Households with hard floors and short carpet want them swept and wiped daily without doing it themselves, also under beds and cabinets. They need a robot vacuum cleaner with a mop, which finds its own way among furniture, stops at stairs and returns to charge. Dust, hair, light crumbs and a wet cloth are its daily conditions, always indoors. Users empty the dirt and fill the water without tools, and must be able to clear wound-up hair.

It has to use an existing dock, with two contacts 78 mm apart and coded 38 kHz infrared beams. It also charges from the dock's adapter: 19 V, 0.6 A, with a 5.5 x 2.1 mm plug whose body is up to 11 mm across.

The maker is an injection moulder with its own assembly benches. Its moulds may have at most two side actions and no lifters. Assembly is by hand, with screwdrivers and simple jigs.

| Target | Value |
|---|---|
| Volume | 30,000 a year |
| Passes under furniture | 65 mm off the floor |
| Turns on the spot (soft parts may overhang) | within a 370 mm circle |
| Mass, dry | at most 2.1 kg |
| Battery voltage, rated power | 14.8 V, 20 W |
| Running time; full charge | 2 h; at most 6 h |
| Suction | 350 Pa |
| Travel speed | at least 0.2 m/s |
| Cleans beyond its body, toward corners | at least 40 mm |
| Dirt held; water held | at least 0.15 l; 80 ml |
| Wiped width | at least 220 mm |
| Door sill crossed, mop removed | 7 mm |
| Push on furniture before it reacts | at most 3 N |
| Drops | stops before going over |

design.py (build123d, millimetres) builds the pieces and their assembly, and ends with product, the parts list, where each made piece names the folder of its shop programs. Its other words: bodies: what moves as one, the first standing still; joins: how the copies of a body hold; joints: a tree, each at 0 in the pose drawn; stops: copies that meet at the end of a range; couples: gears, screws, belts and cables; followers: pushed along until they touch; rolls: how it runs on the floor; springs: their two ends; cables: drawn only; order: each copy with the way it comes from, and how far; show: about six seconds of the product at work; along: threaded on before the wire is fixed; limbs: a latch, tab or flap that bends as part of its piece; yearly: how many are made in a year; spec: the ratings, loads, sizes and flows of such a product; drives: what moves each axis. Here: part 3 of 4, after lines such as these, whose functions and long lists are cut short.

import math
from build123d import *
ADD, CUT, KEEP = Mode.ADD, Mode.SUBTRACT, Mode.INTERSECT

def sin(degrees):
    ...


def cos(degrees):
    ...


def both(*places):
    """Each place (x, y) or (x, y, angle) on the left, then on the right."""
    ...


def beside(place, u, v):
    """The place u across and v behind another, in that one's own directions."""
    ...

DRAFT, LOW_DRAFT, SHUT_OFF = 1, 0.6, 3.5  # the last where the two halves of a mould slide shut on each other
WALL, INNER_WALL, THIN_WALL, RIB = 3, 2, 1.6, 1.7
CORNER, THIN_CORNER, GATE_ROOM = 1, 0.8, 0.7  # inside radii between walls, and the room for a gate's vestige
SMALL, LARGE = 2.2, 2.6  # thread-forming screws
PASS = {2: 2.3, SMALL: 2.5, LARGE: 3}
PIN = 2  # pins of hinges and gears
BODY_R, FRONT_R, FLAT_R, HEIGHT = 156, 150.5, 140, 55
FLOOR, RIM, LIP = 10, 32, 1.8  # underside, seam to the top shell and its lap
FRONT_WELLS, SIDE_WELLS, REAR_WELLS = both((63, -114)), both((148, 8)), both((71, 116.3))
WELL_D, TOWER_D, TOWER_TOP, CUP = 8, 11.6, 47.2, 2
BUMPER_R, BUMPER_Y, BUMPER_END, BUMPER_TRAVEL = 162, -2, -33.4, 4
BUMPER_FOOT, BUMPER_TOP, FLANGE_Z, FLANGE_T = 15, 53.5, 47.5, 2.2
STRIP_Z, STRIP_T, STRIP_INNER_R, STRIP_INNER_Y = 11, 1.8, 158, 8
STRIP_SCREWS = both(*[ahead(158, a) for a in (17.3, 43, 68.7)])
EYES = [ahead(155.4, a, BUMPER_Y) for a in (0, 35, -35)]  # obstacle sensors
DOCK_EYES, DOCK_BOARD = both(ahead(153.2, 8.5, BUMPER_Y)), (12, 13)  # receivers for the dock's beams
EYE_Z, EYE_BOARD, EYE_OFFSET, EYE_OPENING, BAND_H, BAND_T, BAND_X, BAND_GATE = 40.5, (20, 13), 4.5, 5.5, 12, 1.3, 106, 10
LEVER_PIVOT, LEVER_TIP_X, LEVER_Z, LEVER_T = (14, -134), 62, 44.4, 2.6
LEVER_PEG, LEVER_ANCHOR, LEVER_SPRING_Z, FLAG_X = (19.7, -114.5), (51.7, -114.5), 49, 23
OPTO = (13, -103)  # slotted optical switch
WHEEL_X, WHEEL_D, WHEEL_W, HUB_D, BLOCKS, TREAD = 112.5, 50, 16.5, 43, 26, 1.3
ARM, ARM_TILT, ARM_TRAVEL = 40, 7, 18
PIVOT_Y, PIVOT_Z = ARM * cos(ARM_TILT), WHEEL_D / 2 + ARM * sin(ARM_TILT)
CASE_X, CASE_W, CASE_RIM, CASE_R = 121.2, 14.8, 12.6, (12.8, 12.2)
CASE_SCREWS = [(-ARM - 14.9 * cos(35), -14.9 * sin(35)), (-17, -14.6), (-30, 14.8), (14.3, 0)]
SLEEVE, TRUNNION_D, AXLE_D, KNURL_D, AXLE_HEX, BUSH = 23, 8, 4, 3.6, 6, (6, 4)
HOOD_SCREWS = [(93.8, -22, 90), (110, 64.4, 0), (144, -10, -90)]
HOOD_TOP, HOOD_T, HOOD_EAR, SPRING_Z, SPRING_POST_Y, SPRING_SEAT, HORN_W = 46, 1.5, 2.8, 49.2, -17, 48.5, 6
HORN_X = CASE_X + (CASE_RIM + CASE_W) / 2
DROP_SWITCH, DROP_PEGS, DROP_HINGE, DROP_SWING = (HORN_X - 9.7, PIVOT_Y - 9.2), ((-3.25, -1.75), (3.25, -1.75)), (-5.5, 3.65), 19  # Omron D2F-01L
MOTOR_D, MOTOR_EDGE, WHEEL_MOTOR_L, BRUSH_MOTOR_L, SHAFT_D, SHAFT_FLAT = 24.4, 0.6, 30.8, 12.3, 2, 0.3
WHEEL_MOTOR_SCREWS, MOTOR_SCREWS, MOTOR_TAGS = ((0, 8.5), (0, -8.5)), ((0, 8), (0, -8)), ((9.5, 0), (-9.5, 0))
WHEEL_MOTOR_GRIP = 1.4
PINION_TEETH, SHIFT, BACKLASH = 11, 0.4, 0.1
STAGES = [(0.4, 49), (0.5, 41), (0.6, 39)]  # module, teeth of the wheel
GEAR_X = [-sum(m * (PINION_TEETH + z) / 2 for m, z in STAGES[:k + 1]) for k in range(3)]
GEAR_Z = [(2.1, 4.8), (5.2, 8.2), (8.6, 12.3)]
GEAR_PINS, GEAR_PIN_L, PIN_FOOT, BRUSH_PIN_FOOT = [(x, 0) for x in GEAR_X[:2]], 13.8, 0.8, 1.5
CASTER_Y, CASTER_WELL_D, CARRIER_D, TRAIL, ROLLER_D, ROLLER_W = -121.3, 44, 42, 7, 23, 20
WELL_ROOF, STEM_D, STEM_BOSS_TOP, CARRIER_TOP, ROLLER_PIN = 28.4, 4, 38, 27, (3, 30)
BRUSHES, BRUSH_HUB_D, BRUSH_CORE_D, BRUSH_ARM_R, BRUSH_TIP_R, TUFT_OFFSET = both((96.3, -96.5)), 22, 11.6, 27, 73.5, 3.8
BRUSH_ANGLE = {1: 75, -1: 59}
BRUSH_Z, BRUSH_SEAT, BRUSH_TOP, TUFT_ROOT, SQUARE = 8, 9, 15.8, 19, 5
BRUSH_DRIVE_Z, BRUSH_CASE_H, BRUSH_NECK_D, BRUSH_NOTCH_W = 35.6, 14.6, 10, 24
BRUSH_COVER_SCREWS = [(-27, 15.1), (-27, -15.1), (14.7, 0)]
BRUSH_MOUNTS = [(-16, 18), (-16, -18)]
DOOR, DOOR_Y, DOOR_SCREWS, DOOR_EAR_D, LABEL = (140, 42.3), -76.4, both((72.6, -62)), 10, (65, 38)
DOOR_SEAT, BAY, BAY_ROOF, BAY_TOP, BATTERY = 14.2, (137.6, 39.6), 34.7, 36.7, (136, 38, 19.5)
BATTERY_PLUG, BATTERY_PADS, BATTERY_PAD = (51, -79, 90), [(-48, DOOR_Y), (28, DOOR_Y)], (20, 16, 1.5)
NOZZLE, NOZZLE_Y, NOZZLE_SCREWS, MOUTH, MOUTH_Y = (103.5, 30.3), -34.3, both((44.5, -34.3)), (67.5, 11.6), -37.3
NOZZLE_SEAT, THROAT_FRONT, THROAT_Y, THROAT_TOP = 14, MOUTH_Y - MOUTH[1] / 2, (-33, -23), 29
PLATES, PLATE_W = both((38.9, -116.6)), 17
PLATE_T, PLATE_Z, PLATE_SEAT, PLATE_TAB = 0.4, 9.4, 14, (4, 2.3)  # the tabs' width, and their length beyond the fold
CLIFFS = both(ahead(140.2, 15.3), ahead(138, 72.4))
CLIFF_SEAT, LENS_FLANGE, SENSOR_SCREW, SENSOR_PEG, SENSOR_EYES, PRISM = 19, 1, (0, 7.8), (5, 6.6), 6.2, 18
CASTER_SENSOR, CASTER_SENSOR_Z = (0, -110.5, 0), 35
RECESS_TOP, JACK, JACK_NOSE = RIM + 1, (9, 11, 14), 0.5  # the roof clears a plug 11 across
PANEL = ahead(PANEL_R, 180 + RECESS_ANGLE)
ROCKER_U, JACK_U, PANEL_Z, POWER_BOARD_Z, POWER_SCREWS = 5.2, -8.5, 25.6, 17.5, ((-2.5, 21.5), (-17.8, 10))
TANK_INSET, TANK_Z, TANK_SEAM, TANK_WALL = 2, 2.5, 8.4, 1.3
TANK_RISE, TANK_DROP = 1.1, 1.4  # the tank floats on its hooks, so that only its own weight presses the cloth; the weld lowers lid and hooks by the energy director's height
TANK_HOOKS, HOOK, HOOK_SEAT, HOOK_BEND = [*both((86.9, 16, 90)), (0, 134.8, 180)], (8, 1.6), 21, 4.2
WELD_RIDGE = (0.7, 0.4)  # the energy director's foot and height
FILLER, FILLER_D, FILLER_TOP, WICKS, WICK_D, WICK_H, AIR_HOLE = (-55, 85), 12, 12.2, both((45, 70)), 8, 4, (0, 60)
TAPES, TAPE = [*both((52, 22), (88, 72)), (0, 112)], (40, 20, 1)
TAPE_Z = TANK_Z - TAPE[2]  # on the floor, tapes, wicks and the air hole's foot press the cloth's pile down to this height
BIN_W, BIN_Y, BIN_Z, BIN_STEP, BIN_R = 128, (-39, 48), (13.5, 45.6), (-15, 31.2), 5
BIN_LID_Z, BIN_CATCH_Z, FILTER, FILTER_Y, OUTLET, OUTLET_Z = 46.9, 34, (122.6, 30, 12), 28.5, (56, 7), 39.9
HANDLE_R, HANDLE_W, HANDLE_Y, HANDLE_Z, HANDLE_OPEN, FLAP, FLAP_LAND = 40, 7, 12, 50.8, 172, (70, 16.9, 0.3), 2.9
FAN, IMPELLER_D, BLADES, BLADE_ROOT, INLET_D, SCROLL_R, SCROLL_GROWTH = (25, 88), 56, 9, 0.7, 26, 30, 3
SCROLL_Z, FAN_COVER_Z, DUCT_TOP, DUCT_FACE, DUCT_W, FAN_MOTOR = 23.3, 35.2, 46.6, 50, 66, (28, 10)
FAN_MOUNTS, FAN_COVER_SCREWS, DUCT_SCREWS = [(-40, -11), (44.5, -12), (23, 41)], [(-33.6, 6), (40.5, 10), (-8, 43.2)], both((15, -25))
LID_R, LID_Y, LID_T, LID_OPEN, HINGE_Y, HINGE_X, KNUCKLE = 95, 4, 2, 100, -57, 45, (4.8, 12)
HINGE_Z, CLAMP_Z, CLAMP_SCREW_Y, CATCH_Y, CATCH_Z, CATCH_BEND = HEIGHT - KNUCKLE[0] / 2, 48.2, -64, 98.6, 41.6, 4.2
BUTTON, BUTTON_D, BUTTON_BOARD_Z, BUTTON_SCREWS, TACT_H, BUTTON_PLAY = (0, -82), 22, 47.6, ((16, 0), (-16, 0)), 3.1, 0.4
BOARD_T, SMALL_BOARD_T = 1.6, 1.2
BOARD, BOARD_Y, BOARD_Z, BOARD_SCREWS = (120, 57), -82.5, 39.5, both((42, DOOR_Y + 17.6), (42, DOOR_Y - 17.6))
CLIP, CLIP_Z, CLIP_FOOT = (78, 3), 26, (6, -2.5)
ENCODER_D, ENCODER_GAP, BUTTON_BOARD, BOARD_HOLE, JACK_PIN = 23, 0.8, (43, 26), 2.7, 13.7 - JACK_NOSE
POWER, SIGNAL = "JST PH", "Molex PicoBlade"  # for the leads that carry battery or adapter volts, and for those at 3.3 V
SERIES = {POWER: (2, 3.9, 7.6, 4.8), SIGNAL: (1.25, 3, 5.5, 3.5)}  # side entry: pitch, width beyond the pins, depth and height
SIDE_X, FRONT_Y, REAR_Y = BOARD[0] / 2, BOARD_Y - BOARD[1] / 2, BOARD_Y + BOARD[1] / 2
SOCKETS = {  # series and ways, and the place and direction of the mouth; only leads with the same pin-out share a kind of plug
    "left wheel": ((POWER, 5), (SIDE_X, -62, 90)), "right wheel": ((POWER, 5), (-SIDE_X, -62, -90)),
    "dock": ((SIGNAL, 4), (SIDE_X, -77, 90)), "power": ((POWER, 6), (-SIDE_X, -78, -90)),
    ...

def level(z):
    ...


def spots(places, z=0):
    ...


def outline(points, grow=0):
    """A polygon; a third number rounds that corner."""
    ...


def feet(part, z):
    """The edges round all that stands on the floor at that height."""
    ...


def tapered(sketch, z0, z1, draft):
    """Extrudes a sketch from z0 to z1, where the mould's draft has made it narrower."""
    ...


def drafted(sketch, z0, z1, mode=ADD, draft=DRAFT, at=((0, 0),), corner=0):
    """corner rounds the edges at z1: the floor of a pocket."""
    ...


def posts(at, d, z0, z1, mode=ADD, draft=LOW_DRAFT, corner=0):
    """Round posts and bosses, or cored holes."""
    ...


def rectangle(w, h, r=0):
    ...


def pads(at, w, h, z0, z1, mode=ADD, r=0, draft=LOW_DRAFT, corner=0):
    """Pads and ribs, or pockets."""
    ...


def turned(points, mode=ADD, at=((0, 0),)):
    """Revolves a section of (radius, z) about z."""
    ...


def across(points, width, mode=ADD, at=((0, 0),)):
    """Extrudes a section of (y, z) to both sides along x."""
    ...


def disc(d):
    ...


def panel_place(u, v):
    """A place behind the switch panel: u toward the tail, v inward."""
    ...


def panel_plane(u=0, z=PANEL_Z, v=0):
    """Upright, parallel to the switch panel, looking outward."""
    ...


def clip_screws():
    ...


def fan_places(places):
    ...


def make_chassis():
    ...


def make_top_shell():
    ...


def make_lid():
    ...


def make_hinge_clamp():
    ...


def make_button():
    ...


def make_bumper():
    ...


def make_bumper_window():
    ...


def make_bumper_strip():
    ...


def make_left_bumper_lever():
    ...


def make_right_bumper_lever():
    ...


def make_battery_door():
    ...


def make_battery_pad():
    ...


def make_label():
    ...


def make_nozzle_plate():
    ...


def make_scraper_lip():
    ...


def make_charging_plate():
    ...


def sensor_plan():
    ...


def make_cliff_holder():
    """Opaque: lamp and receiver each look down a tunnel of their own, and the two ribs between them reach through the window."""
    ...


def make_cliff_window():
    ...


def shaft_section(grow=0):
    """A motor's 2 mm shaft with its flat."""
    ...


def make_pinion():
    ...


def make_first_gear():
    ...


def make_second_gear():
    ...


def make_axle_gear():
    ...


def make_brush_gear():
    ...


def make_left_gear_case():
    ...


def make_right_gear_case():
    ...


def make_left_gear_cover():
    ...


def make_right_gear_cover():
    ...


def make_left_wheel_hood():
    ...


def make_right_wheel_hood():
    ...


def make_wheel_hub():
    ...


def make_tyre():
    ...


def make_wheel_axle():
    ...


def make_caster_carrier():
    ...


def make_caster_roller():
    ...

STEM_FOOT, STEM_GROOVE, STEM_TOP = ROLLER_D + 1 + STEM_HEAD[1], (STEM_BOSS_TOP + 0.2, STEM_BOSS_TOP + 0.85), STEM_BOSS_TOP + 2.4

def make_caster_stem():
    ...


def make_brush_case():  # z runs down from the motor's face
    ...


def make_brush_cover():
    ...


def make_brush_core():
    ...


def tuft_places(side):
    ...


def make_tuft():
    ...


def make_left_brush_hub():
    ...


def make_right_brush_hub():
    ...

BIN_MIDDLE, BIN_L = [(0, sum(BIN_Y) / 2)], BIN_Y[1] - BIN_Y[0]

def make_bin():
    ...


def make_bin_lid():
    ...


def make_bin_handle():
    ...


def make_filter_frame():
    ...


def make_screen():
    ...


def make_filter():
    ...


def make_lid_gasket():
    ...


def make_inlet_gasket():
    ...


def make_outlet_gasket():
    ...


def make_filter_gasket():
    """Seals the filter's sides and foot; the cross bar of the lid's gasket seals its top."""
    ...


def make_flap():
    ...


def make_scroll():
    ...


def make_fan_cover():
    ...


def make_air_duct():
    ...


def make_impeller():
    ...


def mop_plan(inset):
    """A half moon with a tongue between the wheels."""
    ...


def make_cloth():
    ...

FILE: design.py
def make_tank_tray():
    floor, rim, middle = TANK_Z + TANK_WALL, TANK_SEAM - WELD_RIDGE[1], TANK_INSET + TANK_WALL / 2
    with BuildPart() as tray:
        drafted(mop_plan(TANK_INSET), rim, TANK_Z, draft=LOW_DRAFT, corner=TANK_WALL * 1.5)
        drafted(mop_plan(TANK_INSET + TANK_WALL), rim, floor, CUT, LOW_DRAFT, corner=TANK_WALL / 2)
        # The energy director runs all round; the horn bears on the flat underside. The lid is drawn standing on it, before it melts
        with BuildSketch(mode=Mode.PRIVATE) as ridge:
            add(mop_plan(middle - WELD_RIDGE[0] / 2))
            add(mop_plan(middle + WELD_RIDGE[0] / 2), mode=CUT)
        drafted(ridge.sketch, rim, TANK_SEAM, draft=32)
        # Baffles, which carry the welded lid
        pads([*both((25, 25), (65, 25), (25, 95), (75, 68)), (0, 45)], 1.1, 22, floor, rim)
        fillet(feet(tray, floor), TANK_WALL / 2)
        posts(WICKS, WICK_D - 0.8, TANK_Z, floor, CUT, 0)
        # The air hole's foot presses into the cloth, which seals it once it is soaked
        posts([AIR_HOLE], 3.4, TANK_Z, TAPE_Z, draft=0)
        posts([AIR_HOLE], 1, TAPE_Z, floor, CUT, 0)
    return tray.part


def hook_flanks(top):
    """A hook narrows from its root."""
    return tapered(rectangle(HOOK[0], 10), TANK_SEAM, top, SHUT_OFF)[0]


def make_tank_lid():
    top, back = TANK_SEAM + TANK_WALL, HOOK[1] / 2
    with BuildPart() as lid:
        drafted(mop_plan(TANK_INSET), TANK_SEAM, top, draft=0)
        with BuildSketch(level(TANK_SEAM)):  # tongue that locates the weld
            add(mop_plan(TANK_INSET + TANK_WALL + 0.1))
            add(mop_plan(TANK_INSET + TANK_WALL + 1.1), mode=CUT)
        extrude(amount=-1.3)
        posts([FILLER], FILLER_D + 2.6, top, FILLER_TOP, draft=0)
        posts([FILLER], FILLER_D, TANK_SEAM, FILLER_TOP, CUT)
        posts(WICKS, 2, TANK_SEAM, TAPE_Z + WICK_H, draft=0)  # they keep the wicks from being pushed in
        # Three hooks slide in their slots; lifted, the tank hangs on barbs 0.8 deep, whose 60 degree faces let go at a firm pull
        barb = [(back - 0.2, 3.2), (-0.3, 3.2), (-back - 0.97, 0.85), (-back - 0.97, 0.46), (-back - 0.05, -0.07)]
        with BuildPart(mode=Mode.PRIVATE) as hook:
            across([(0.1 - back, TANK_SEAM), (back, TANK_SEAM), *[(y, HOOK_SEAT + TANK_DROP + z) for y, z in barb]], HOOK[0] + 1)
            add(hook_flanks(RIM), mode=KEEP)
        with Locations(*spots(TANK_HOOKS)):
            add(hook.part)
    return lid.part

def make_filler_plug():
    r = FILLER_D / 2 + 0.3
    with BuildPart() as plug:
        turned([(0, FILLER_TOP), (r - 1.9, FILLER_TOP), (r - 1.8, TANK_SEAM + 0.3), (r - 0.6, TANK_SEAM + 0.3), (r, TANK_SEAM + 1.1), (r, FILLER_TOP), (r + 2, FILLER_TOP), (r + 2, FILLER_TOP + 1.5), (0, FILLER_TOP + 1.5)])
        pads([(r + 2.2, 0)], 5, 6, FILLER_TOP, FILLER_TOP + 1.5, r=1.5, draft=0)
    return plug.part


def make_wick():
    with BuildPart() as wick:
        posts([(0, 0)], WICK_D, 0, WICK_H, draft=0)
    return wick.part


def make_tape():
    with BuildPart() as tape:
        pads([(0, 0)], *TAPE[:2], 0, TAPE[2], r=2, draft=0)
    return tape.part


# Boards


def bare_board(plan, thickness, holes):
    with BuildPart() as board:
        extrude(plan, thickness, dir=(0, 0, 1))
        for places, d in holes:
            posts(places, d, 0, thickness, CUT, 0)
    return board.part


def make_main_board():
    side = [(SIDE_X, REAR_Y), (SIDE_X, FRONT_Y + 5.5), (SIDE_X - 8, FRONT_Y)]
    return bare_board(outline(side + [(-x, y) for x, y in side[::-1]]), BOARD_T, [(BOARD_SCREWS, BOARD_HOLE)])


def make_cliff_board():
    return bare_board(sensor_plan(), SMALL_BOARD_T, [([(-SENSOR_SCREW[0], SENSOR_SCREW[1])], BOARD_HOLE), ([(-SENSOR_PEG[0], SENSOR_PEG[1])], 2)])


def make_obstacle_board():
    return bare_board(rectangle(*EYE_BOARD), SMALL_BOARD_T, [])


def make_dock_board():
    return bare_board(rectangle(*DOCK_BOARD), SMALL_BOARD_T, [])


def make_encoder_board():
    return bare_board(disc(ENCODER_D), SMALL_BOARD_T, [([(0, 0)], 3), (MOTOR_TAGS, 1.6)])


def make_button_board():
    return bare_board(rectangle(*BUTTON_BOARD), SMALL_BOARD_T, [(BUTTON_SCREWS, BOARD_HOLE)])


def make_power_board():
    plan = outline([(-11.5, 2.6), (18, 2.6), (21, 6.5), (21, 32), (-11.5, 32)])
    with BuildSketch() as slotted:
        add(plan)
        with Locations(*spots([(x - JACK_U, y + JACK_PIN, angle) for x, y, angle in ((0, 0, 0), (0, -6, 0), (4.7, -3, 90))])):  # DC-005 tags
            SlotOverall(3, 1, mode=CUT)
    return bare_board(slotted.sketch, BOARD_T, [([(-u, v) for u, v in POWER_SCREWS], BOARD_HOLE)])


# Springs
# A wheel spring pulls 0.91 N/mm x 11.7 = 10.7 N, which is 5.2 N at the tyre, against 6.4 N of the robot's weight.

WHEEL_SPRING = {"wire": 0.8, "outer": 5.5, "active_coils": 44, "free_length": 45, "fitted_length": round(PIVOT_Y - SPRING_POST_Y, 1), "ends": "hooks"}
LEVER_SPRING = {"wire": 0.4, "outer": 3.5, "active_coils": 48, "free_length": 26, "fitted_length": LEVER_ANCHOR[0] - LEVER_PEG[0] + 2, "ends": "hooks"}


def coil(wire, outer, fitted_length, **_):
    with BuildPart() as spring:
        with BuildSketch():
            Circle(outer / 2)
            Circle(outer / 2 - wire, mode=CUT)
        extrude(amount=fitted_length)
    return spring.part


def make_wheel_spring():
    return coil(**WHEEL_SPRING)


def make_lever_spring():
    return coil(**LEVER_SPRING)


# Bought parts


def cross_recess(d, top):
    with BuildSketch() as cross:
        Rectangle(d * 1.05, d * 0.22)
        Rectangle(d * 0.22, d * 1.05)
    drafted(cross.sketch, top, top - 0.35 * d, CUT, 0)


def tapping_screw(d, length, collar=0):
    """A pan head screw for plastics, with or without a washer head."""
    under = 0.6 if collar else 0
    head = [(collar / 2, 0), (collar / 2, under), (0.95 * d, under)] if collar else [(0.95 * d, 0)]
    with BuildPart() as screw:
        turned([(0, -length), (0.1 * d, -length), (d / 2, 0.8 * d - length), (d / 2, 0), *head, (0.95 * d, 0.48 * d + under / 3), (0.63 * d, 0.83 * d), (0, 0.83 * d)])
        cross_recess(d, 0.83 * d)
    return screw.part


def shoulder_screw():
    """A washer head on a plain shoulder, which leaves room for a spring's loop."""
    with BuildPart() as screw:
        with Locations((0, 0, 1.4)):
            add(tapping_screw(SMALL, 6.5 + 1.4, 6.6))
        posts([(0, 0)], 3.2, 0, 1.4, draft=0)
    return screw.part


def countersunk_screw(d, length):
    with BuildPart() as screw:
        turned([(0, -length), (0.2 * d, -length), (d / 2, d / 2 - length), (d / 2, -1.1), (1.85, -0.25), (1.85, 0), (0, 0)])
        cross_recess(d, 0)
    return screw.part


def machine_screw(d, length, head):
    """ISO 7045."""
    with BuildPart() as screw:
        turned([(0, -length), (0.38 * d, -length), (d / 2, 0.12 * d - length), (d / 2, 0), (d, 0), (d, 0.45 * head), (0.6 * d, head), (0, head)])
        cross_recess(d, head)
    return screw.part


def dowel(d, length):
    """A pin ISO 2338, or a needle roller."""
    with BuildPart() as pin:
        turned([(0, 0), (0.4 * d, 0), (d / 2, d / 10), (d / 2, length - d / 10), (0.4 * d, length), (0, length)])
    return pin.part


def ring(bore, d, length):
    with BuildPart() as bush:
        turned([(bore / 2, 0), (d / 2 - 0.2, 0), (d / 2, 0.2), (d / 2, length - 0.2), (d / 2 - 0.2, length), (bore / 2, length)])
    return bush.part


def make_clip():
    """DIN 6799 3.2."""
    with BuildPart() as clip:
        with BuildSketch():
            Circle(3.5)
            Circle(1.6, mode=CUT)
            with Locations((2.5, 0)):
                Rectangle(5, 2.7, mode=CUT)
        extrude(amount=0.6)
    return clip.part


def motor_can(d, length, screw, holes=MOTOR_SCREWS, tags=True):
    """The face lies on z = 0, the shaft points to +z."""
    with BuildPart() as can:
        turned([(0, 1.4), (3.1, 1.4), (3.1, 0), (d / 2, 0, MOTOR_EDGE), (d / 2, -length, 0.4), (0, -length)])
        if tags:
            posts([(0, 0)], 6, -length, -length - ENCODER_GAP, draft=0)
            pads(MOTOR_TAGS, 0.4, 1.5, -length, -length - 2.8, draft=0)
        posts([(0, 0)], SHAFT_D + 0.06, 2, -length - 1 if tags else 1 - length, CUT, 0)
        posts(holes, screw, 0, -3.4, CUT, 0)
    return can.part


def motor_shaft(z0, z1, flat_from=1.7):
    with BuildPart() as shaft:
        posts([(0, 0)], SHAFT_D, z0, flat_from, draft=0)
        drafted(shaft_section(), flat_from, z1, draft=0)
    return shaft.part


def make_battery():
    length, width, height = BATTERY
    with BuildPart() as pack:
        with BuildSketch(Plane.YZ):
            with Locations((0, height / 2)):
                SlotOverall(width, height)
        extrude(amount=length / 2, both=True)
    return pack.part


def make_grommet():
    with BuildPart() as grommet:
        turned([(2.25, -2), (4.4, -2), (4.4, 0), (3.3, 0), (3.3, THIN_WALL), (4.4, THIN_WALL), (4, THIN_WALL + 1.8), (2.25, THIN_WALL + 1.8)])
    return grommet.part


def make_cable_clip():
    """A screwed clip; the lead runs along y through its open ring."""
    reach, foot = CLIP_FOOT
    with BuildPart() as clip:
        with BuildSketch(Plane.XZ):
            Circle(-foot)
            with Locations((0, foot)):
                Rectangle(reach + 2.7, THIN_WALL, align=Align.MIN)
            Circle(1.4, mode=CUT)
            with Locations((0, 2)):
                Rectangle(0.8, 2, mode=CUT)
        extrude(amount=2.7, both=True)
        posts([(reach, 0)], PASS[SMALL], foot, foot + THIN_WALL, CUT, 0)
    return clip.part


def make_drop_switch():
    with BuildPart() as switch:
        Box(12.8, 6.5, 5.8)
        posts(DROP_PEGS, 2, -3, 3, CUT, 0)
        pads([(x, -4.7) for x in (-5.08, 0, 5.08)], 0.9, 3, -0.2, 0.2, draft=0)
        pads([DROP_HINGE], 1.6, 1.6, 1.55, 2.4, draft=0)
        pads([DROP_HINGE], 1.6, 1.6, -1.55, -2.4, draft=0)
    return switch.part


def make_drop_lever():
    with BuildPart() as lever:
        pads([beside((*DROP_HINGE, DROP_SWING), 6, 0)], 12.6, 0.3, -1.5, 1.5, draft=0)
    return lever.part


def make_tact_switch():
    with BuildPart() as switch:
        pads([(0, 0)], 6, 6, 0, TACT_H - 0.6, draft=0)
        posts([(0, 0)], 3.1, 1, TACT_H, CUT, 0)
    return switch.part


def make_tact_plunger():
    with BuildPart() as plunger:
        posts([(0, 0)], 3, 1.3, TACT_H, draft=0)
    return plunger.part


def make_opto():
    """Vishay TCST1103."""
    with BuildPart() as opto:
        pads([(0, 0)], 6.3, 11.9, 0, 10.8, draft=0)
        pads([(0, 0)], 7, 3.1, 3.1, 11, CUT, draft=0)
    return opto.part


def make_switch_body():  # in the panel's frame: y down, z outward
    with BuildPart() as switch:
        pads([(0, 1.3)], 12.4, 2 * (PANEL_Z - POWER_BOARD_Z - BOARD_T - 1.3), -2.5, -13.5, draft=0)
        pads([(0, 0)], 10.8, 6.4, -2.5, -7.5, CUT, draft=0)
    return switch.part


def make_rocker():
    with BuildPart() as rocker:
        extrude(Plane.XZ * outline([(-3, -6), (3, -6), (4.4, -2), (4.6, 3.4), (0, 1.7), (-4.2, 1.2), (-4.4, -2)]), 3.15, both=True)
    return rocker.part


def make_jack():
    """DC-005, for a 5.5 x 2.1 plug; its nose stands just proud of the panel."""
    width, height, length = JACK
    with BuildPart() as jack:
        pads([(0, PANEL_Z - POWER_BOARD_Z - BOARD_T - height / 2)], width, height, JACK_NOSE, JACK_NOSE - length, draft=0)
        posts([(0, 0)], 6.3, JACK_NOSE, JACK_NOSE - 9.5, CUT, 0)
        posts([(0, 0)], 2, JACK_NOSE - 9.5, JACK_NOSE - 1.5, draft=0)
    return jack.part


def socket_sizes(series, ways):
    """Width, depth and height, and how far the plug goes in."""
    pitch, margin, depth, height = SERIES[series]
    return pitch * (ways - 1) + margin, depth, height, depth - 2.8


def socket(series, ways):
    """The mouth lies at y = 0 and looks to -y; the slot in the roof takes the plug's key."""
    width, depth, height, reach = socket_sizes(series, ways)
    with BuildPart() as housing:
        pads([(0, depth / 2)], width, depth, 0, height, draft=0)
        pads([(0, reach / 2)], width - 1, reach, 0.5, height - 0.6, CUT, draft=0)
        pads([(0, reach / 2 - 0.4)], 1.4, reach - 0.8, 1, height, CUT, draft=0)
    return housing.part


def plug(series, ways):
    width, _, height, reach = socket_sizes(series, ways)
    with BuildPart() as housing:
        pads([(0, reach / 2 - 1)], width - 0.96, reach + 2, 0.48, height - 0.58, draft=0)  # friction lock
        pads([(0, -1.6)], width, 0.8, 0.5, height - 0.6, draft=0)
        pads([(0, reach / 2 - 1.5)], 1.2, reach + 1, 1, height - 0.1, draft=0)
    return housing.part


# Places

FLIP = Rot(180, 0, 0)


def from_below(places, z):
    return [place * FLIP for place in spots(places, z)]


def arm_frame(side):
    return Location(Plane((side * CASE_X, PIVOT_Y, PIVOT_Z), x_dir=(0, cos(ARM_TILT), sin(ARM_TILT)), z_dir=(side, 0, 0)))


def on_frames(frames, places, z):
    return [frame * place for frame in frames for place in spots(places, z)]


ARMS = [arm_frame(s) for s in (1, -1)]
WHEELS = on_frames(ARMS, [(-ARM, 0)], WHEEL_X - WHEEL_W / 2 - CASE_X)
ENCODERS = [arm * Pos(Z=-WHEEL_MOTOR_L - ENCODER_GAP) * FLIP for arm in ARMS]
BRUSH_DRIVES = [Location(Plane((x, y + ARM, BRUSH_DRIVE_Z), x_dir=(0, 1, 0), z_dir=(0, 0, -1))) for x, y in BRUSHES]
TRAINS = ARMS + BRUSH_DRIVES
BRUSH_PLACES = [Pos(*p) * Rot(Z=BRUSH_ANGLE[s]) for p, s in zip(BRUSHES, (1, -1))]
DROP_PLACES = [Pos(s * DROP_SWITCH[0], DROP_SWITCH[1], HOOD_TOP + 2.9) * Rot(Y=90 - 90 * s) for s in (1, -1)]
SENSORS = [place * Rot(Y=180) for place in spots(CLIFFS, CLIFF_SEAT + LENS_FLANGE + SMALL_BOARD_T) + spots([CASTER_SENSOR], CASTER_SENSOR_Z + SMALL_BOARD_T)]
EYE_PLACES, DOCK_PLACES = ([place * Pos(Y=SMALL_BOARD_T) * Rot(X=90) for place in spots(eyes, EYE_Z)] for eyes in (EYES, DOCK_EYES))
BOARD_TOP = BOARD_Z + BOARD_T
AT_FAN, AT_CASTER, AT_BUTTON, AT_POWER = Pos(*FAN), Pos(0, CASTER_Y), Pos(*BUTTON), spots([PANEL], POWER_BOARD_Z)[0]
AT_ROLLER = Pos(0, CASTER_Y + TRAIL, ROLLER_D / 2) * Rot(Y=90)
AT_FILTER = Pos(0, FILTER_Y, BIN_Z[1] - FILTER[1] / 2) * Rot(X=-90)
AT_ROCKER, AT_JACK = Location(panel_plane(ROCKER_U)), Location(panel_plane(JACK_U))
AT_BATTERY_PLUG = spots([BATTERY_PLUG], BOARD_Z)[0] * Rot(Y=180)
FLAP_Y = BIN_Y[0] + INNER_WALL + THIN_CORNER + 0.2 + FLAP[1] / 2
KINDS = sorted({kind for kind, _ in SOCKETS.values()})
SOCKET_PLACES = {kind: spots([place for its, place in SOCKETS.values() if its == kind], BOARD_TOP) for kind in KINDS}

if __name__ == "__main__":
    small_screw, large_screw = tapping_screw(SMALL, 6.5), tapping_screw(LARGE, 8)
    washer_screw, pin_12, gear_pin = tapping_screw(SMALL, 6.5, 6.6), dowel(PIN, 12), dowel(PIN, GEAR_PIN_L)
    cliff_holder, dock_board, battery_pad = make_cliff_holder(), make_dock_board(), make_battery_pad()
    sunk_screw, spring_screw, m2_screw, m25_screw = countersunk_screw(2, 8), shoulder_screw(), machine_screw(2, 4, 1.6), machine_screw(2.5, 4, 2.1)
    plate, cliff_window, cliff_board, obstacle_board = make_charging_plate(), make_cliff_window(), make_cliff_board(), make_obstacle_board()
    pinion, first_gear, second_gear, axle_gear, brush_gear = make_pinion(), make_first_gear(), make_second_gear(), make_axle_gear(), make_brush_gear()
    wheel_hub, tyre, axle, bush, wheel_spring = make_wheel_hub(), make_tyre(), make_wheel_axle(), ring(AXLE_D + 0.04, *BUSH), make_wheel_spring()
    wheel_motor, wheel_shaft = motor_can(MOTOR_D, WHEEL_MOTOR_L, 2.5, WHEEL_MOTOR_SCREWS), motor_shaft(-WHEEL_MOTOR_L - 6, GEAR_Z[0][1] + 0.4)
    brush_motor, brush_shaft = motor_can(MOTOR_D, BRUSH_MOTOR_L, 2), motor_shaft(-BRUSH_MOTOR_L, GEAR_Z[0][1] + 0.4)
    encoder_board, magnet, drop_switch, drop_lever = make_encoder_board(), ring(SHAFT_D + 0.04, 10, 2), make_drop_switch(), make_drop_lever()
    brush_case, brush_cover, brush_core, tuft = make_brush_case(), make_brush_cover(), make_brush_core(), make_tuft()
    lever_spring, opto, grommet, clamp, pin_20, wick, tape = make_lever_spring(), make_opto(), make_grommet(), make_hinge_clamp(), dowel(PIN, 20), make_wick(), make_tape()
    cable_clip, sockets, plugs = make_cable_clip(), {kind: socket(*kind) for kind in KINDS}, {kind: plug(*kind) for kind in KINDS}
    assembly = Compound(children=[
        Pos() * make_chassis(),  # Chassis-1
        Pos() * make_top_shell(),  # Top shell-1
        *[p * large_screw for p in from_below(FRONT_WELLS + REAR_WELLS, TOWER_TOP - CUP - 2) + from_below(SIDE_WELLS, RIM - CUP - 2)],  # Shell screw
        Pos() * make_lid(),  # Lid-1
        *[Pos(s * HINGE_X - 10, HINGE_Y, HINGE_Z) * Rot(Y=90) * pin_20 for s in (1, -1)],  # Hinge pin
        *[p * clamp for p in spots(both((HINGE_X, HINGE_Y)), CLAMP_Z)],  # Hinge clamp
        *[p * small_screw for p in from_below(both((HINGE_X, CLAMP_SCREW_Y)), CLAMP_Z - THIN_WALL)],  # Clamp screw
        AT_BUTTON * make_button(),  # Button-1
        AT_BUTTON * Pos(Z=BUTTON_BOARD_Z - SMALL_BOARD_T) * make_button_board(),  # Button board-1
        AT_BUTTON * Pos(Z=BUTTON_BOARD_Z) * make_tact_switch(),  # Tact switch-1
        AT_BUTTON * Pos(Z=BUTTON_BOARD_Z) * make_tact_plunger(),  # Tact plunger-1
        *[AT_BUTTON * p * small_screw for p in from_below(BUTTON_SCREWS, BUTTON_BOARD_Z - SMALL_BOARD_T)],  # Button screw
        Pos() * make_bumper(),  # Bumper-1
        Pos() * make_bumper_window(),  # Bumper window-1
        Pos() * make_bumper_strip(),  # Bumper strip-1
        *[p * small_screw for p in from_below(STRIP_SCREWS, STRIP_Z + 2)],  # Strip screw
        *[p * obstacle_board for p in EYE_PLACES],  # Obstacle board
        *[p * dock_board for p in DOCK_PLACES],  # Dock board
        Pos(*both(LEVER_PIVOT)[0], LEVER_Z) * make_left_bumper_lever(),  # Left bumper lever-1
        Pos(*both(LEVER_PIVOT)[1], LEVER_Z) * make_right_bumper_lever(),  # Right bumper lever-1
        *[p * washer_screw for p in spots(both(LEVER_PIVOT), LEVER_Z + LEVER_T + 0.2)],  # Lever screw
        *[Pos(s * (LEVER_PEG[0] - 1), LEVER_PEG[1], LEVER_SPRING_Z) * Rot(Y=90 * s) * lever_spring for s in (1, -1)],  # Lever spring
        Pos() * make_battery_door(),  # Battery door-1
        *[p * large_screw for p in from_below(DOOR_SCREWS, DOOR_SEAT - 2)],  # Door screw
        Pos(0, DOOR_Y, FLOOR + 0.1) * make_label(),  # Label-1
        Pos(0, DOOR_Y, DOOR_SEAT) * make_battery(),  # Battery-1
        *[p * battery_pad for p in spots(BATTERY_PADS, BAY_ROOF - BATTERY_PAD[2])],  # Battery pad
        AT_BATTERY_PLUG * socket(POWER, 3),  # Battery socket-1
        AT_BATTERY_PLUG * plug(POWER, 3),  # Battery plug-1
        Pos() * make_nozzle_plate(),  # Nozzle plate-1
        Pos() * make_scraper_lip(),  # Scraper lip-1
        *[p * large_screw for p in from_below(NOZZLE_SCREWS, FLOOR + 2.2)],  # Nozzle screw
        *[p * plate for p in spots(PLATES, PLATE_Z)],  # Charging plate
        *[p * cliff_holder for p in spots(CLIFFS, CLIFF_SEAT)],  # Cliff holder
        *[p * cliff_window for p in spots(CLIFFS, CLIFF_SEAT)],  # Cliff window
        *[p * cliff_board for p in SENSORS],  # Cliff board
        *[p * Pos(*SENSOR_SCREW) * FLIP * small_screw for p in SENSORS],  # Sensor screw
        AT_CASTER * make_caster_carrier(),  # Caster carrier-1
        AT_CASTER * make_caster_stem(),  # Caster stem-1
        AT_CASTER * Pos(Z=STEM_GROOVE[0] + 0.02) * make_clip(),  # Stem clip-1
        AT_ROLLER * make_caster_roller(),  # Caster roller-1
        AT_ROLLER * Pos(Z=-ROLLER_PIN[1] / 2) * dowel(*ROLLER_PIN),  # Roller pin-1
        ARMS[0] * make_left_gear_case(),  # Left gear case-1
        ARMS[1] * make_right_gear_case(),  # Right gear case-1
        ARMS[0] * make_left_gear_cover(),  # Left gear cover-1
        ARMS[1] * make_right_gear_cover(),  # Right gear cover-1
        *[arm * Pos(x, s * y, CASE_W - 0.05) * sunk_screw for arm, s in zip(ARMS, (1, -1)) for x, y in CASE_SCREWS],  # Case screw
        *[arm * wheel_motor for arm in ARMS],  # Wheel motor
        *[arm * wheel_shaft for arm in ARMS],  # Wheel motor shaft
        *[p * m25_screw for p in on_frames(ARMS, WHEEL_MOTOR_SCREWS, WHEEL_MOTOR_GRIP)],  # Wheel motor screw
        *[p * encoder_board for p in ENCODERS],  # Encoder board
        *[p * Pos(Z=3) * magnet for p in ENCODERS],  # Encoder magnet
        *[train * pinion for train in TRAINS],  # Pinion
        *[train * Pos(GEAR_X[0]) * first_gear for train in TRAINS],  # First gear
        *[train * Pos(GEAR_X[1]) * second_gear for train in TRAINS],  # Second gear
        *[p * gear_pin for p in on_frames(ARMS, GEAR_PINS, PIN_FOOT) + on_frames(BRUSH_DRIVES, GEAR_PINS, BRUSH_PIN_FOOT)],  # Gear pin
        *[arm * Pos(-ARM) * axle_gear for arm in ARMS],  # Axle gear
        *[arm * Pos(-ARM) * axle for arm in ARMS],  # Wheel axle
        *[arm * Pos(-ARM, 0, z) * bush for arm in ARMS for z in (-7, GEAR_Z[2][0] - 0.6 - BUSH[1])],  # Axle bush
        *[p * wheel_hub for p in WHEELS],  # Wheel hub
        *[p * tyre for p in WHEELS],  # Tyre
        Pos() * make_left_wheel_hood(),  # Left wheel hood-1
        Pos() * make_right_wheel_hood(),  # Right wheel hood-1
        *[p * large_screw for p in spots(both(*HOOD_SCREWS), PIVOT_Z + HOOD_EAR)],  # Hood screw
        *[Pos(s * HORN_X, PIVOT_Y - 1.6, SPRING_Z) * Rot(X=90) * wheel_spring for s in (1, -1)],  # Wheel spring
        *[p * spring_screw for p in spots(both((HORN_X, SPRING_POST_Y)), SPRING_SEAT)],  # Spring screw
        *[p * drop_switch for p in DROP_PLACES],  # Drop switch
        *[p * drop_lever for p in DROP_PLACES],  # Drop lever
        *[p * brush_case for p in BRUSH_DRIVES],  # Brush case
        *[p * brush_cover for p in BRUSH_DRIVES],  # Brush cover
        *[p * FLIP * small_screw for p in on_frames(BRUSH_DRIVES, BRUSH_COVER_SCREWS, 0)],  # Brush cover screw
        *[p * FLIP * small_screw for p in on_frames(BRUSH_DRIVES, BRUSH_MOUNTS, BRUSH_CASE_H - 2)],  # Brush drive screw
        *[p * brush_motor for p in BRUSH_DRIVES],  # Brush motor
        *[p * brush_shaft for p in BRUSH_DRIVES],  # Brush motor shaft
        *[p * m2_screw for p in on_frames(BRUSH_DRIVES, MOTOR_SCREWS, THIN_WALL)],  # Brush motor screw
        *[p * Pos(-ARM) * brush_gear for p in BRUSH_DRIVES],  # Brush gear
        Pos(*BRUSHES[0]) * brush_core,  # Left brush core-1
        Pos(*BRUSHES[1]) * brush_core,  # Right brush core-1
        BRUSH_PLACES[0] * make_left_brush_hub(),  # Left brush hub-1
        BRUSH_PLACES[1] * make_right_brush_hub(),  # Right brush hub-1
        *[brush * p * tuft for brush, s in zip(BRUSH_PLACES, (1, -1)) for p in tuft_places(s)],  # Tuft
        *[p * small_screw for p in from_below(BRUSHES, BRUSH_SEAT - THIN_WALL)],  # Brush screw
        AT_FAN * make_scroll(),  # Scroll-1
        AT_FAN * make_fan_cover(),  # Fan cover-1
        AT_FAN * make_air_duct(),  # Air duct-1
        AT_FAN * make_impeller(),  # Impeller-1
        AT_FAN * Pos(Z=SCROLL_Z) * motor_can(*FAN_MOTOR, 2, tags=False),  # Fan motor-1
        AT_FAN * Pos(Z=SCROLL_Z) * motor_shaft(1.2 - FAN_MOTOR[1], 8.8),  # Fan motor shaft-1
        *[p * m2_screw for p in spots(fan_places(MOTOR_SCREWS), SCROLL_Z + THIN_WALL)],  # Fan motor screw
        *[p * small_screw for p in spots(fan_places(FAN_COVER_SCREWS), FAN_COVER_Z + THIN_WALL)],  # Fan cover screw
        *[p * small_screw for p in spots(fan_places(DUCT_SCREWS), DUCT_TOP - 3.8 + THIN_WALL)],  # Duct screw
        *[p * grommet for p in spots(fan_places(FAN_MOUNTS), SCROLL_Z)],  # Fan grommet
        *[p * washer_screw for p in spots(fan_places(FAN_MOUNTS), SCROLL_Z + THIN_WALL + 1.8)],  # Fan screw
        Pos(FAN[0], DUCT_FACE + 0.05, OUTLET_Z) * Rot(X=90) * make_outlet_gasket(),  # Outlet gasket-1
        Pos() * make_bin(),  # Bin-1
        Pos() * make_bin_lid(),  # Bin lid-1
        Pos(*BIN_MIDDLE[0], BIN_LID_Z - 2) * make_lid_gasket(),  # Lid gasket-1
        Pos(0, sum(THROAT_Y) / 2, BIN_STEP[1] - 3) * make_inlet_gasket(),  # Inlet gasket-1
        Pos(0, FLAP_Y, BIN_STEP[1] + INNER_WALL) * make_flap(),  # Flap-1
        Pos(0, HANDLE_Y, HANDLE_Z) * make_bin_handle(),  # Bin handle-1
        *[Pos(s * (HANDLE_R - 4), HANDLE_Y, HANDLE_Z) * Rot(Y=90 * s) * pin_12 for s in (1, -1)],  # Handle pin
        AT_FILTER * make_filter_frame(),  # Filter frame-1
        AT_FILTER * Pos(Z=1.4) * make_screen(),  # Screen-1
        AT_FILTER * Pos(Z=1.7) * make_filter(),  # HEPA filter-1
        AT_FILTER * Pos(Z=FILTER[2]) * make_filter_gasket(),  # Filter gasket-1
        Pos(Z=BOARD_Z) * make_main_board(),  # Main board-1
        *[p * small_screw for p in spots(BOARD_SCREWS, BOARD_TOP)],  # Board screw
        *[p * opto for p in spots(both(OPTO), BOARD_TOP)],  # Optical switch
        *[p * sockets[POWER, 2] for p in SOCKET_PLACES[POWER, 2]],  # Two way socket
        *[p * sockets[POWER, 4] for p in SOCKET_PLACES[POWER, 4]],  # Four way socket
        *[p * sockets[POWER, 5] for p in SOCKET_PLACES[POWER, 5]],  # Five way socket
        *[p * sockets[POWER, 6] for p in SOCKET_PLACES[POWER, 6]],  # Six way socket
        *[p * sockets[SIGNAL, 2] for p in SOCKET_PLACES[SIGNAL, 2]],  # Two way signal socket
        *[p * sockets[SIGNAL, 3] for p in SOCKET_PLACES[SIGNAL, 3]],  # Three way signal socket
        *[p * sockets[SIGNAL, 4] for p in SOCKET_PLACES[SIGNAL, 4]],  # Four way signal socket
        *[p * sockets[SIGNAL, 5] for p in SOCKET_PLACES[SIGNAL, 5]],  # Five way signal socket
        *[p * plugs[POWER, 2] for p in SOCKET_PLACES[POWER, 2]],  # Two way plug
        *[p * plugs[POWER, 4] for p in SOCKET_PLACES[POWER, 4]],  # Four way plug
        *[p * plugs[POWER, 5] for p in SOCKET_PLACES[POWER, 5]],  # Five way plug
        *[p * plugs[POWER, 6] for p in SOCKET_PLACES[POWER, 6]],  # Six way plug
        *[p * plugs[SIGNAL, 2] for p in SOCKET_PLACES[SIGNAL, 2]],  # Two way signal plug
        *[p * plugs[SIGNAL, 3] for p in SOCKET_PLACES[SIGNAL, 3]],  # Three way signal plug
        *[p * plugs[SIGNAL, 4] for p in SOCKET_PLACES[SIGNAL, 4]],  # Four way signal plug
        *[p * plugs[SIGNAL, 5] for p in SOCKET_PLACES[SIGNAL, 5]],  # Five way signal plug
        *[Pos(s * CLIP[0], CLIP[1], CLIP_Z) * Rot(Z=90 - 90 * s) * cable_clip for s in (1, -1)],  # Cable clip
        *[p * small_screw for p in spots(clip_screws(), CLIP_Z + CLIP_FOOT[1] + THIN_WALL)],  # Clip screw
        AT_POWER * make_power_board(),  # Power board-1
        *[p * small_screw for p in spots([panel_place(*p) for p in POWER_SCREWS], POWER_BOARD_Z + BOARD_T)],  # Power screw
        AT_ROCKER * make_switch_body(),  # Main switch-1
        AT_ROCKER * make_rocker(),  # Rocker-1
        AT_JACK * make_jack(),  # Jack-1
        Pos() * make_tank_tray(),  # Tank tray-1
        Pos() * make_tank_lid(),  # Tank lid-1
        Pos(*FILLER) * make_filler_plug(),  # Filler plug-1
        *[p * wick for p in spots(WICKS, TAPE_Z)],  # Wick
        *[p * tape for p in spots(TAPES, TAPE_Z)],  # Hook tape
        Pos() * make_cloth(),  # Cloth-1
    ])


# Product


def made(name, material, finish, **more):
    return {name: {"folder": name.lower().replace(" ", "_"), "material": material, "finish": finish, **more}}


def bought(name, what, finish=None, **more):
    return {name: {"bought": what, **({"finish": finish} if finish else {}), **more}}


def screws(what, *names, **more):
    return {f"{name} screw": {"bought": what, "finish": "zinc steel", **more} for name in names}


def own_thread(d, length, start=0):
    return [{"male": True, "d": d, "pitch": -0.45 * d, "from": [0, 0, -start], "to": [0, 0, -length]}]


def tapped(d, pitch, holes=MOTOR_SCREWS):
    return [{"male": False, "d": d, "pitch": pitch, "from": [x, y, 0], "to": [x, y, -3.4]} for x, y in holes]


def copies(name, count, batch=0):
    """The copies of a piece: the first so many, or the next batch of as many."""
    return [f"{name}-{batch * count + k + 1}" for k in range(count)]


def point(place, x=0, y=0, z=0):
    return [round(v, 3) for v in (place * Pos(x, y, z)).position]


GREY, BLACK, GLOSS, WHITE, YELLOW = "#6b6c6e plastic", "#232325 plastic", "#141416 plastic", "#f2f2f0 plastic", "#f2b63c plastic"
IVORY, DARK, CLEAR = "#ece8da plastic", "#17141a plastic", "clear"
ACETAL = "acetal (POM)"
WHEEL_MOTOR, BRUSH_MOTOR = "brushed DC motor, size 370, M2.5 holes 17 apart, 12 V, 6000 rpm, 2 W, with tail shaft", "brushed DC motor, size 300, M2 holes 16 apart, 12 V, 9000 rpm, 0.8 W"
FAN_UNIT, MICROSWITCH = "brushless flat motor 28 x 10 with built-in driver and knurled shaft, 15 V, 12000 rpm, 8 W", "subminiature microswitch D2F-01L with hinge lever, 30 V 0.1 A"

TACT, ROCKER = "tactile switch 6 x 6 x 3.1, 12 V 50 mA", "right-angle rocker switch for boards, 30 V 3 A"
PIECES = (
    made("Chassis", "ABS", GREY) | made("Top shell", "ABS", WHITE) | made("Lid", "ABS", WHITE) | made("Hinge clamp", ACETAL, IVORY) | made("Button", "PC", CLEAR)
    | made("Bumper", "ABS", BLACK) | made("Bumper window", "PC", DARK) | made("Bumper strip", "ABS", BLACK)
    | made("Left bumper lever", ACETAL, BLACK) | made("Right bumper lever", ACETAL, BLACK) | made("Lever spring", "stainless steel 304", "stainless steel")
    | made("Battery door", "ABS", GREY) | made("Nozzle plate", "ABS", GREY) | made("Scraper lip", "TPE", "#4a4b4d plastic")
    | made("Cliff holder", "ABS", BLACK) | made("Cliff window", "PC", DARK) | made("Charging plate", "steel DC01", "chrome", set=True)
    | made("Caster carrier", ACETAL, BLACK) | made("Caster roller", "ABS", BLACK) | made("Caster stem", "cold-heading steel C10C", "zinc steel")
    | made("Left gear case", "ABS", GLOSS) | made("Right gear case", "ABS", GLOSS) | made("Left gear cover", "ABS", GLOSS) | made("Right gear cover", "ABS", GLOSS)
    | made("Left wheel hood", "ABS", GLOSS) | made("Right wheel hood", "ABS", GLOSS) | made("Wheel spring", "spring steel", "steel")
    | made("Pinion", ACETAL, IVORY) | made("First gear", "PA6", IVORY) | made("Second gear", ACETAL, IVORY) | made("Axle gear", "PA6", IVORY) | made("Brush gear", "PA6", IVORY)
    | made("Wheel axle", "cold-heading steel C10C", "zinc steel") | made("Wheel hub", "ABS", BLACK) | made("Tyre", "TPE", BLACK)
    | made("Brush case", ACETAL, BLACK) | made("Brush cover", "PBT-GF30 V0", BLACK) | made("Left brush hub", "TPU", YELLOW) | made("Right brush hub", "TPU", YELLOW)
    | made("Left brush core", "ABS", WHITE, folder="brush_core") | made("Right brush core", "ABS", YELLOW, folder="brush_core")
    | made("Scroll", "PBT-GF30 V0", BLACK) | made("Fan cover", "ABS", BLACK) | made("Air duct", "ABS", BLACK) | made("Impeller", "PA6-GF30", BLACK)
    | made("Bin", "ABS", CLEAR) | made("Bin lid", "ABS", CLEAR) | made("Bin handle", "ABS", YELLOW) | made("Filter frame", "ABS", WHITE)
    | made("Flap", "rubber", BLACK) | made("Label", "PET", "#cfd0d2 plastic") | made("Lid gasket", "foam", "black foam") | made("Inlet gasket", "foam", "black foam") | made("Outlet gasket", "foam", "black foam")
    | made("Filter gasket", "foam", "black foam") | made("Battery pad", "foam", "black foam")
    | made("Tank tray", "ABS", BLACK) | made("Tank lid", "ABS", BLACK) | made("Filler plug", "silicone", GREY) | made("Wick", "felt", "white felt") | made("Cloth", "fabric", "white fabric")
    | made("Main board", "FR4", "green") | made("Cliff board", "FR4", "green") | made("Obstacle board", "FR4", "green") | made("Dock board", "FR4", "green")
    | made("Encoder board", "FR4", "green") | made("Button board", "FR4", "green") | made("Power board", "FR4", "green")
    | screws("TAPPING 2.6x8", "Shell", "Door", "Nozzle", "Hood")
    | screws("TAPPING 2.2x6.5", "Clamp", "Button", "Strip", "Sensor", "Brush cover", "Brush drive", "Brush", "Fan cover", "Duct", "Power", "Board", "Clip")
    | screws("washer-head thread-forming screw 2.2 x 6.5", "Lever", "Fan", material="steel", threads=own_thread(SMALL, 6.5))
    | screws("washer-head thread-forming screw 2.2 x 6.5 with a shoulder 3.2 x 1.4", "Spring", material="steel", threads=own_thread(SMALL, 6.5))
    | screws("countersunk thread-forming screw 2 x 8", "Case", material="steel", threads=own_thread(2, 8, 1.1))
    | screws("ISO7045 M2.5x4", "Wheel motor") | screws("ISO7045 M2x4", "Brush motor", "Fan motor")  # each with a nylon locking patch
    | bought("Hinge pin", "ISO2338 2x20") | bought("Gear pin", f"needle roller ISO 3096, 2 x {GEAR_PIN_L}", "steel", material="bearing steel 100Cr6") | bought("Handle pin", "grooved pin ISO 8740 2 x 12", "steel", material="steel") | bought("Roller pin", "ISO2338 3x30") | bought("Stem clip", "DIN6799 3.2")
    | bought("Axle bush", "sintered bronze bush ISO 2795, 4 x 6 x 4", "bronze", material="sintered bronze")
    | bought("Wheel motor", WHEEL_MOTOR, "zinc steel", grams=50, threads=tapped(2.5, 0.45, WHEEL_MOTOR_SCREWS)) | bought("Wheel motor shaft", WHEEL_MOTOR, "steel", grams=1)
    | bought("Brush motor", BRUSH_MOTOR, "zinc steel", grams=22, threads=tapped(2, 0.4)) | bought("Brush motor shaft", BRUSH_MOTOR, "steel", grams=0.5)
    | bought("Fan motor", FAN_UNIT, "zinc steel", grams=30, threads=tapped(2, 0.4)) | bought("Fan motor shaft", FAN_UNIT, "steel", grams=0.5)
    | bought("Encoder magnet", "bonded ferrite ring magnet 10 x 2, 8 poles", BLACK, grams=0.6)
    | bought("Drop switch", MICROSWITCH, BLACK, grams=0.5) | bought("Drop lever", MICROSWITCH, "stainless steel", grams=0.1)
    | bought("Tact switch", TACT, BLACK, grams=0.2) | bought("Tact plunger", TACT, BLACK, grams=0.02)
    | bought("Main switch", ROCKER, BLACK, grams=2) | bought("Rocker", ROCKER, BLACK, grams=0.4)
    | bought("Jack", "DC jack DC-005 for a 5.5 x 2.1 plug, 30 V 2 A", BLACK, grams=1.5) | bought("Optical switch", "slotted optical switch TCST1103", BLACK, grams=0.8)
    | bought("Battery", "lithium-ion battery pack 4S 18650, 14.8 V 3000 mAh, with protection board and thermistor", "#2468c8 plastic", grams=202)
    | bought("Battery socket", "JST PH side-entry socket, 3 ways, 2 A", IVORY, material="PA6") | bought("Battery plug", "JST PH plug, 3 ways, 2 A", WHITE, material="PA6")
    | bought("Cable clip", "screw-down nylon cable clip for a 2.8 mm lead", WHITE, material="PA6")
    | bought("Fan grommet", "rubber grommet 4.5 x 6.6 x 1.6", "black rubber", material="rubber")
    | bought("Tuft", "tuft of nylon bristles", "#6f6f70 plastic", material="PA6", flexible=True)
    | bought("Screen", "woven nylon filter mesh", WHITE, grams=0.4) | bought("HEPA filter", "pleated HEPA filter cartridge 119 x 27 x 10", "white felt", material="felt", grams=6)
    | bought("Hook tape", "hook-and-loop tape 40 x 20, self-adhesive hook side", "white fabric", material="fabric")
)
COUNTS, AMPS = {2: "Two", 3: "Three", 4: "Four", 5: "Five", 6: "Six"}, {POWER: 2, SIGNAL: 1}
KIND_NAMES = {(series, n): f"{COUNTS[n]} way" + (" signal" if series == SIGNAL else "") for series, n in KINDS}
for (series, n), name in KIND_NAMES.items():
    PIECES |= bought(f"{name} socket", f"{series} side-entry socket, {n} ways, {AMPS[series]} A", IVORY, material="PA6")
    PIECES |= bought(f"{name} plug", f"{series} plug, {n} ways, {AMPS[series]} A", WHITE, material="PA6")
SOCKET_COPIES, PLUG_COPIES = ([c for kind in KINDS for c in copies(f"{KIND_NAMES[kind]} {part}", len(SOCKET_PLACES[kind]))] for part in ("socket", "plug"))

UP, DOWN, ALONG_X = [0, 0, 1], [0, 0, -1], [1, 0, 0]
BIN_PARTS = ["Bin-1", "Bin lid-1", "Lid gasket-1", "Inlet gasket-1", "Flap-1", "Filter frame-1", "Screen-1", "HEPA filter-1", "Filter gasket-1", *copies("Handle pin", 2)]
bodies = {
    "chassis": ["Chassis-1"],
    "caster": ["Caster carrier-1", "Caster stem-1", "Stem clip-1", "Roller pin-1"], "roller": ["Caster roller-1"],
    "bumper": ["Bumper-1", "Bumper window-1", "Bumper strip-1", *copies("Strip screw", 6), *copies("Obstacle board", 3), *copies("Dock board", 2)],
    "impeller": ["Impeller-1", "Fan motor shaft-1"], "lid": ["Lid-1"],
    "bin": BIN_PARTS, "handle": ["Bin handle-1"], "button": ["Button-1", "Tact plunger-1"], "rocker": ["Rocker-1"],
    "mop": ["Tank tray-1", "Tank lid-1", "Filler plug-1", "Cloth-1", *copies("Wick", 2), *copies("Hook tape", len(TAPES))],
}


def hinge(name, on, moves, at, axis, **more):
    return {"name": name, "type": "hinge", "on": on, "moves": moves, "at": list(at), "axis": list(axis), **more}


def slide(name, moves, at, axis, travel, **more):
    return {"name": name, "type": "slide", "on": "chassis", "moves": moves, "at": list(at), "axis": list(axis), "range": [0, travel], **more}


def hook_limb(name, x, y, angle):
    root, reach = TANK_SEAM + TANK_WALL, HOOK[0] / 2 + 1
    return {"name": f"{name} tank hook", "of": "Tank lid-1", "box": [[x - reach, y - reach, root + 0.3], [x + reach, y + reach, HOOK_SEAT + 5]],
            "at": [x, y, root], "axis": [-round(cos(angle)), -round(sin(angle)), 0], "range": [0, HOOK_BEND]}


def put(names, way=None, travel=20, **more):
    return {"put": [names] if isinstance(names, str) else names, **({"from": list(way), "travel": travel} if way else {}), **more}


def group(name, *steps):
    return {"group": name, "steps": list(steps)}


joints = [
    hinge("caster", "chassis", "caster", point(AT_CASTER, z=WELL_ROOF), UP),
    hinge("roller", "caster", "roller", point(AT_ROLLER), ALONG_X),
    slide("bumper", "bumper", (0, FRONT_WELLS[0][1], FLANGE_Z), (0, 1, 0), BUMPER_TRAVEL),  # struck on one side it also yaws 2 degrees in its slots
    hinge("fan", "chassis", "impeller", point(AT_FAN, z=SCROLL_Z), UP),
    hinge("lid", "chassis", "lid", (0, HINGE_Y, HINGE_Z), ALONG_X, range=[0, LID_OPEN], after={"catch": CATCH_BEND}),
    slide("bin", "bin", (*BIN_MIDDLE[0], BIN_Z[0]), UP, 45, comes_out=True, holds_by="hand", after={"catch": CATCH_BEND, "lid": LID_OPEN}),
    hinge("handle", "bin", "handle", (0, HANDLE_Y, HANDLE_Z), (-1, 0, 0), range=[0, HANDLE_OPEN], after={"catch": CATCH_BEND, "lid": LID_OPEN}),  # a hand raises it, and it falls back on its foot
    slide("button", "button", (*BUTTON, HEIGHT), DOWN, 0.3) | {"range": [-BUTTON_PLAY, 0.3]},  # the button only rests on the plunger, and alone has the play above it
    slide("mop", "mop", (0, TANK_HOOKS[0][1], FLOOR), UP, TANK_RISE, holds_by="load", lifted=True) | {"range": [-TANK_DROP, TANK_RISE]},  # it rests on the floor, and hangs on its barbs when the robot is lifted
    hinge("main switch", "chassis", "rocker", point(AT_ROCKER, z=-3), UP, range=[-14, 0], holds_by=["Rocker-1", "Main switch-1"]),
]
joins = [
    *[[c, "Bin lid-1", "press"] for c in copies("Handle pin", 2)], ["Battery socket-1", "Main board-1", "solder"], ["Battery plug-1", "Battery socket-1", "press"],
    ["Tact switch-1", "Button board-1", "solder"], ["Main switch-1", "Power board-1", "solder"], ["Jack-1", "Power board-1", "solder"],
    *[[c, "Main board-1", "solder"] for c in SOCKET_COPIES + copies("Optical switch", 2)], *[[a, b, "press"] for a, b in zip(PLUG_COPIES, SOCKET_COPIES)],
    *[[c, "Bumper-1", "glue"] for c in ["Bumper window-1", *copies("Obstacle board", 3), *copies("Dock board", 2)]],
    *[[a, b, "glue"] for a, b in zip(copies("Cliff window", 4), copies("Cliff holder", 4))], *[[c, "Chassis-1", "glue"] for c in copies("Battery pad", 2)],
    ["Label-1", "Battery door-1", "glue"], ["Scraper lip-1", "Nozzle plate-1", "overmould"], *[[c, "Chassis-1", "stake"] for c in copies("Charging plate", 2)],
    ["Caster stem-1", "Caster carrier-1", "press"], ["Roller pin-1", "Caster carrier-1", "snap"], ["Impeller-1", "Fan motor shaft-1", "press"],
    *[[c, "Scroll-1", "snap"] for c in copies("Fan grommet", 3)], ["Outlet gasket-1", "Air duct-1", "glue"],
    ["Bin lid-1", "Bin-1", "snap"], ["Lid gasket-1", "Bin lid-1", "glue"], ["Inlet gasket-1", "Bin-1", "glue"], ["Flap-1", "Bin-1", "glue"], ["Screen-1", "Filter frame-1", "glue"],
    ["Filter gasket-1", "Filter frame-1", "glue"],
    ["Tank lid-1", "Tank tray-1", "weld"], ["Filler plug-1", "Tank lid-1", "press"], *[[c, "Tank tray-1", "press"] for c in copies("Wick", 2)],
    *[j for c in copies("Hook tape", len(TAPES)) for j in ([c, "Tank tray-1", "glue"], [c, "Cloth-1", "sew"])],
]
stops = [
    *[{"joint": "bumper", "at": at, "between": ["Bumper-1", "Chassis-1"]} for at in (0, BUMPER_TRAVEL)],
    {"joint": "mop", "at": -TANK_DROP, "between": ["rear tank hook", "Chassis-1"]}, {"joint": "mop", "at": TANK_RISE, "between": ["Tank lid-1", "Chassis-1"]},
    {"joint": "lid", "at": 0, "between": ["Lid-1", "Top shell-1"]}, {"joint": "lid", "at": LID_OPEN, "between": ["Lid-1", "Top shell-1"]},
    {"joint": "handle", "at": 0, "between": ["Bin handle-1", "Bin lid-1"]},
    {"joint": "button", "at": -BUTTON_PLAY, "between": ["Button-1", "Top shell-1"]}, {"joint": "button", "at": 0.3, "between": ["Tact plunger-1", "Tact switch-1"]},
]
couples, followers, springs, modules, brushes = [], [], [], [], []
drives = [{"joint": "fan", "by": ["Fan motor-1", "Fan motor shaft-1"], "rated": 0.004, "peak": 0.008, "speed": 72000, "brake": False}]


def gear_train(name, on, k, frame, axis, last, shaft):
    """Three spur stages, 58.9 to 1, between a motor and the joint of that name."""
    driver = name
    for gear, part, x, (_, count) in zip(("second gear", "first gear", "rotor"), ("Second gear", "First gear", "Pinion"), (GEAR_X[1], GEAR_X[0], 0), STAGES[::-1]):
        body, copy = f"{name} {gear}", f"{part}-{k}"
        bodies[body] = [copy] + (shaft if gear == "rotor" else [])
        joints.append(hinge(body, on, body, point(frame, x, 0, 5), axis))
        couples.append({"follows": body, "drive": driver, "ratio": -count / PINION_TEETH, "between": [copy, last]})
        driver, last = body, copy
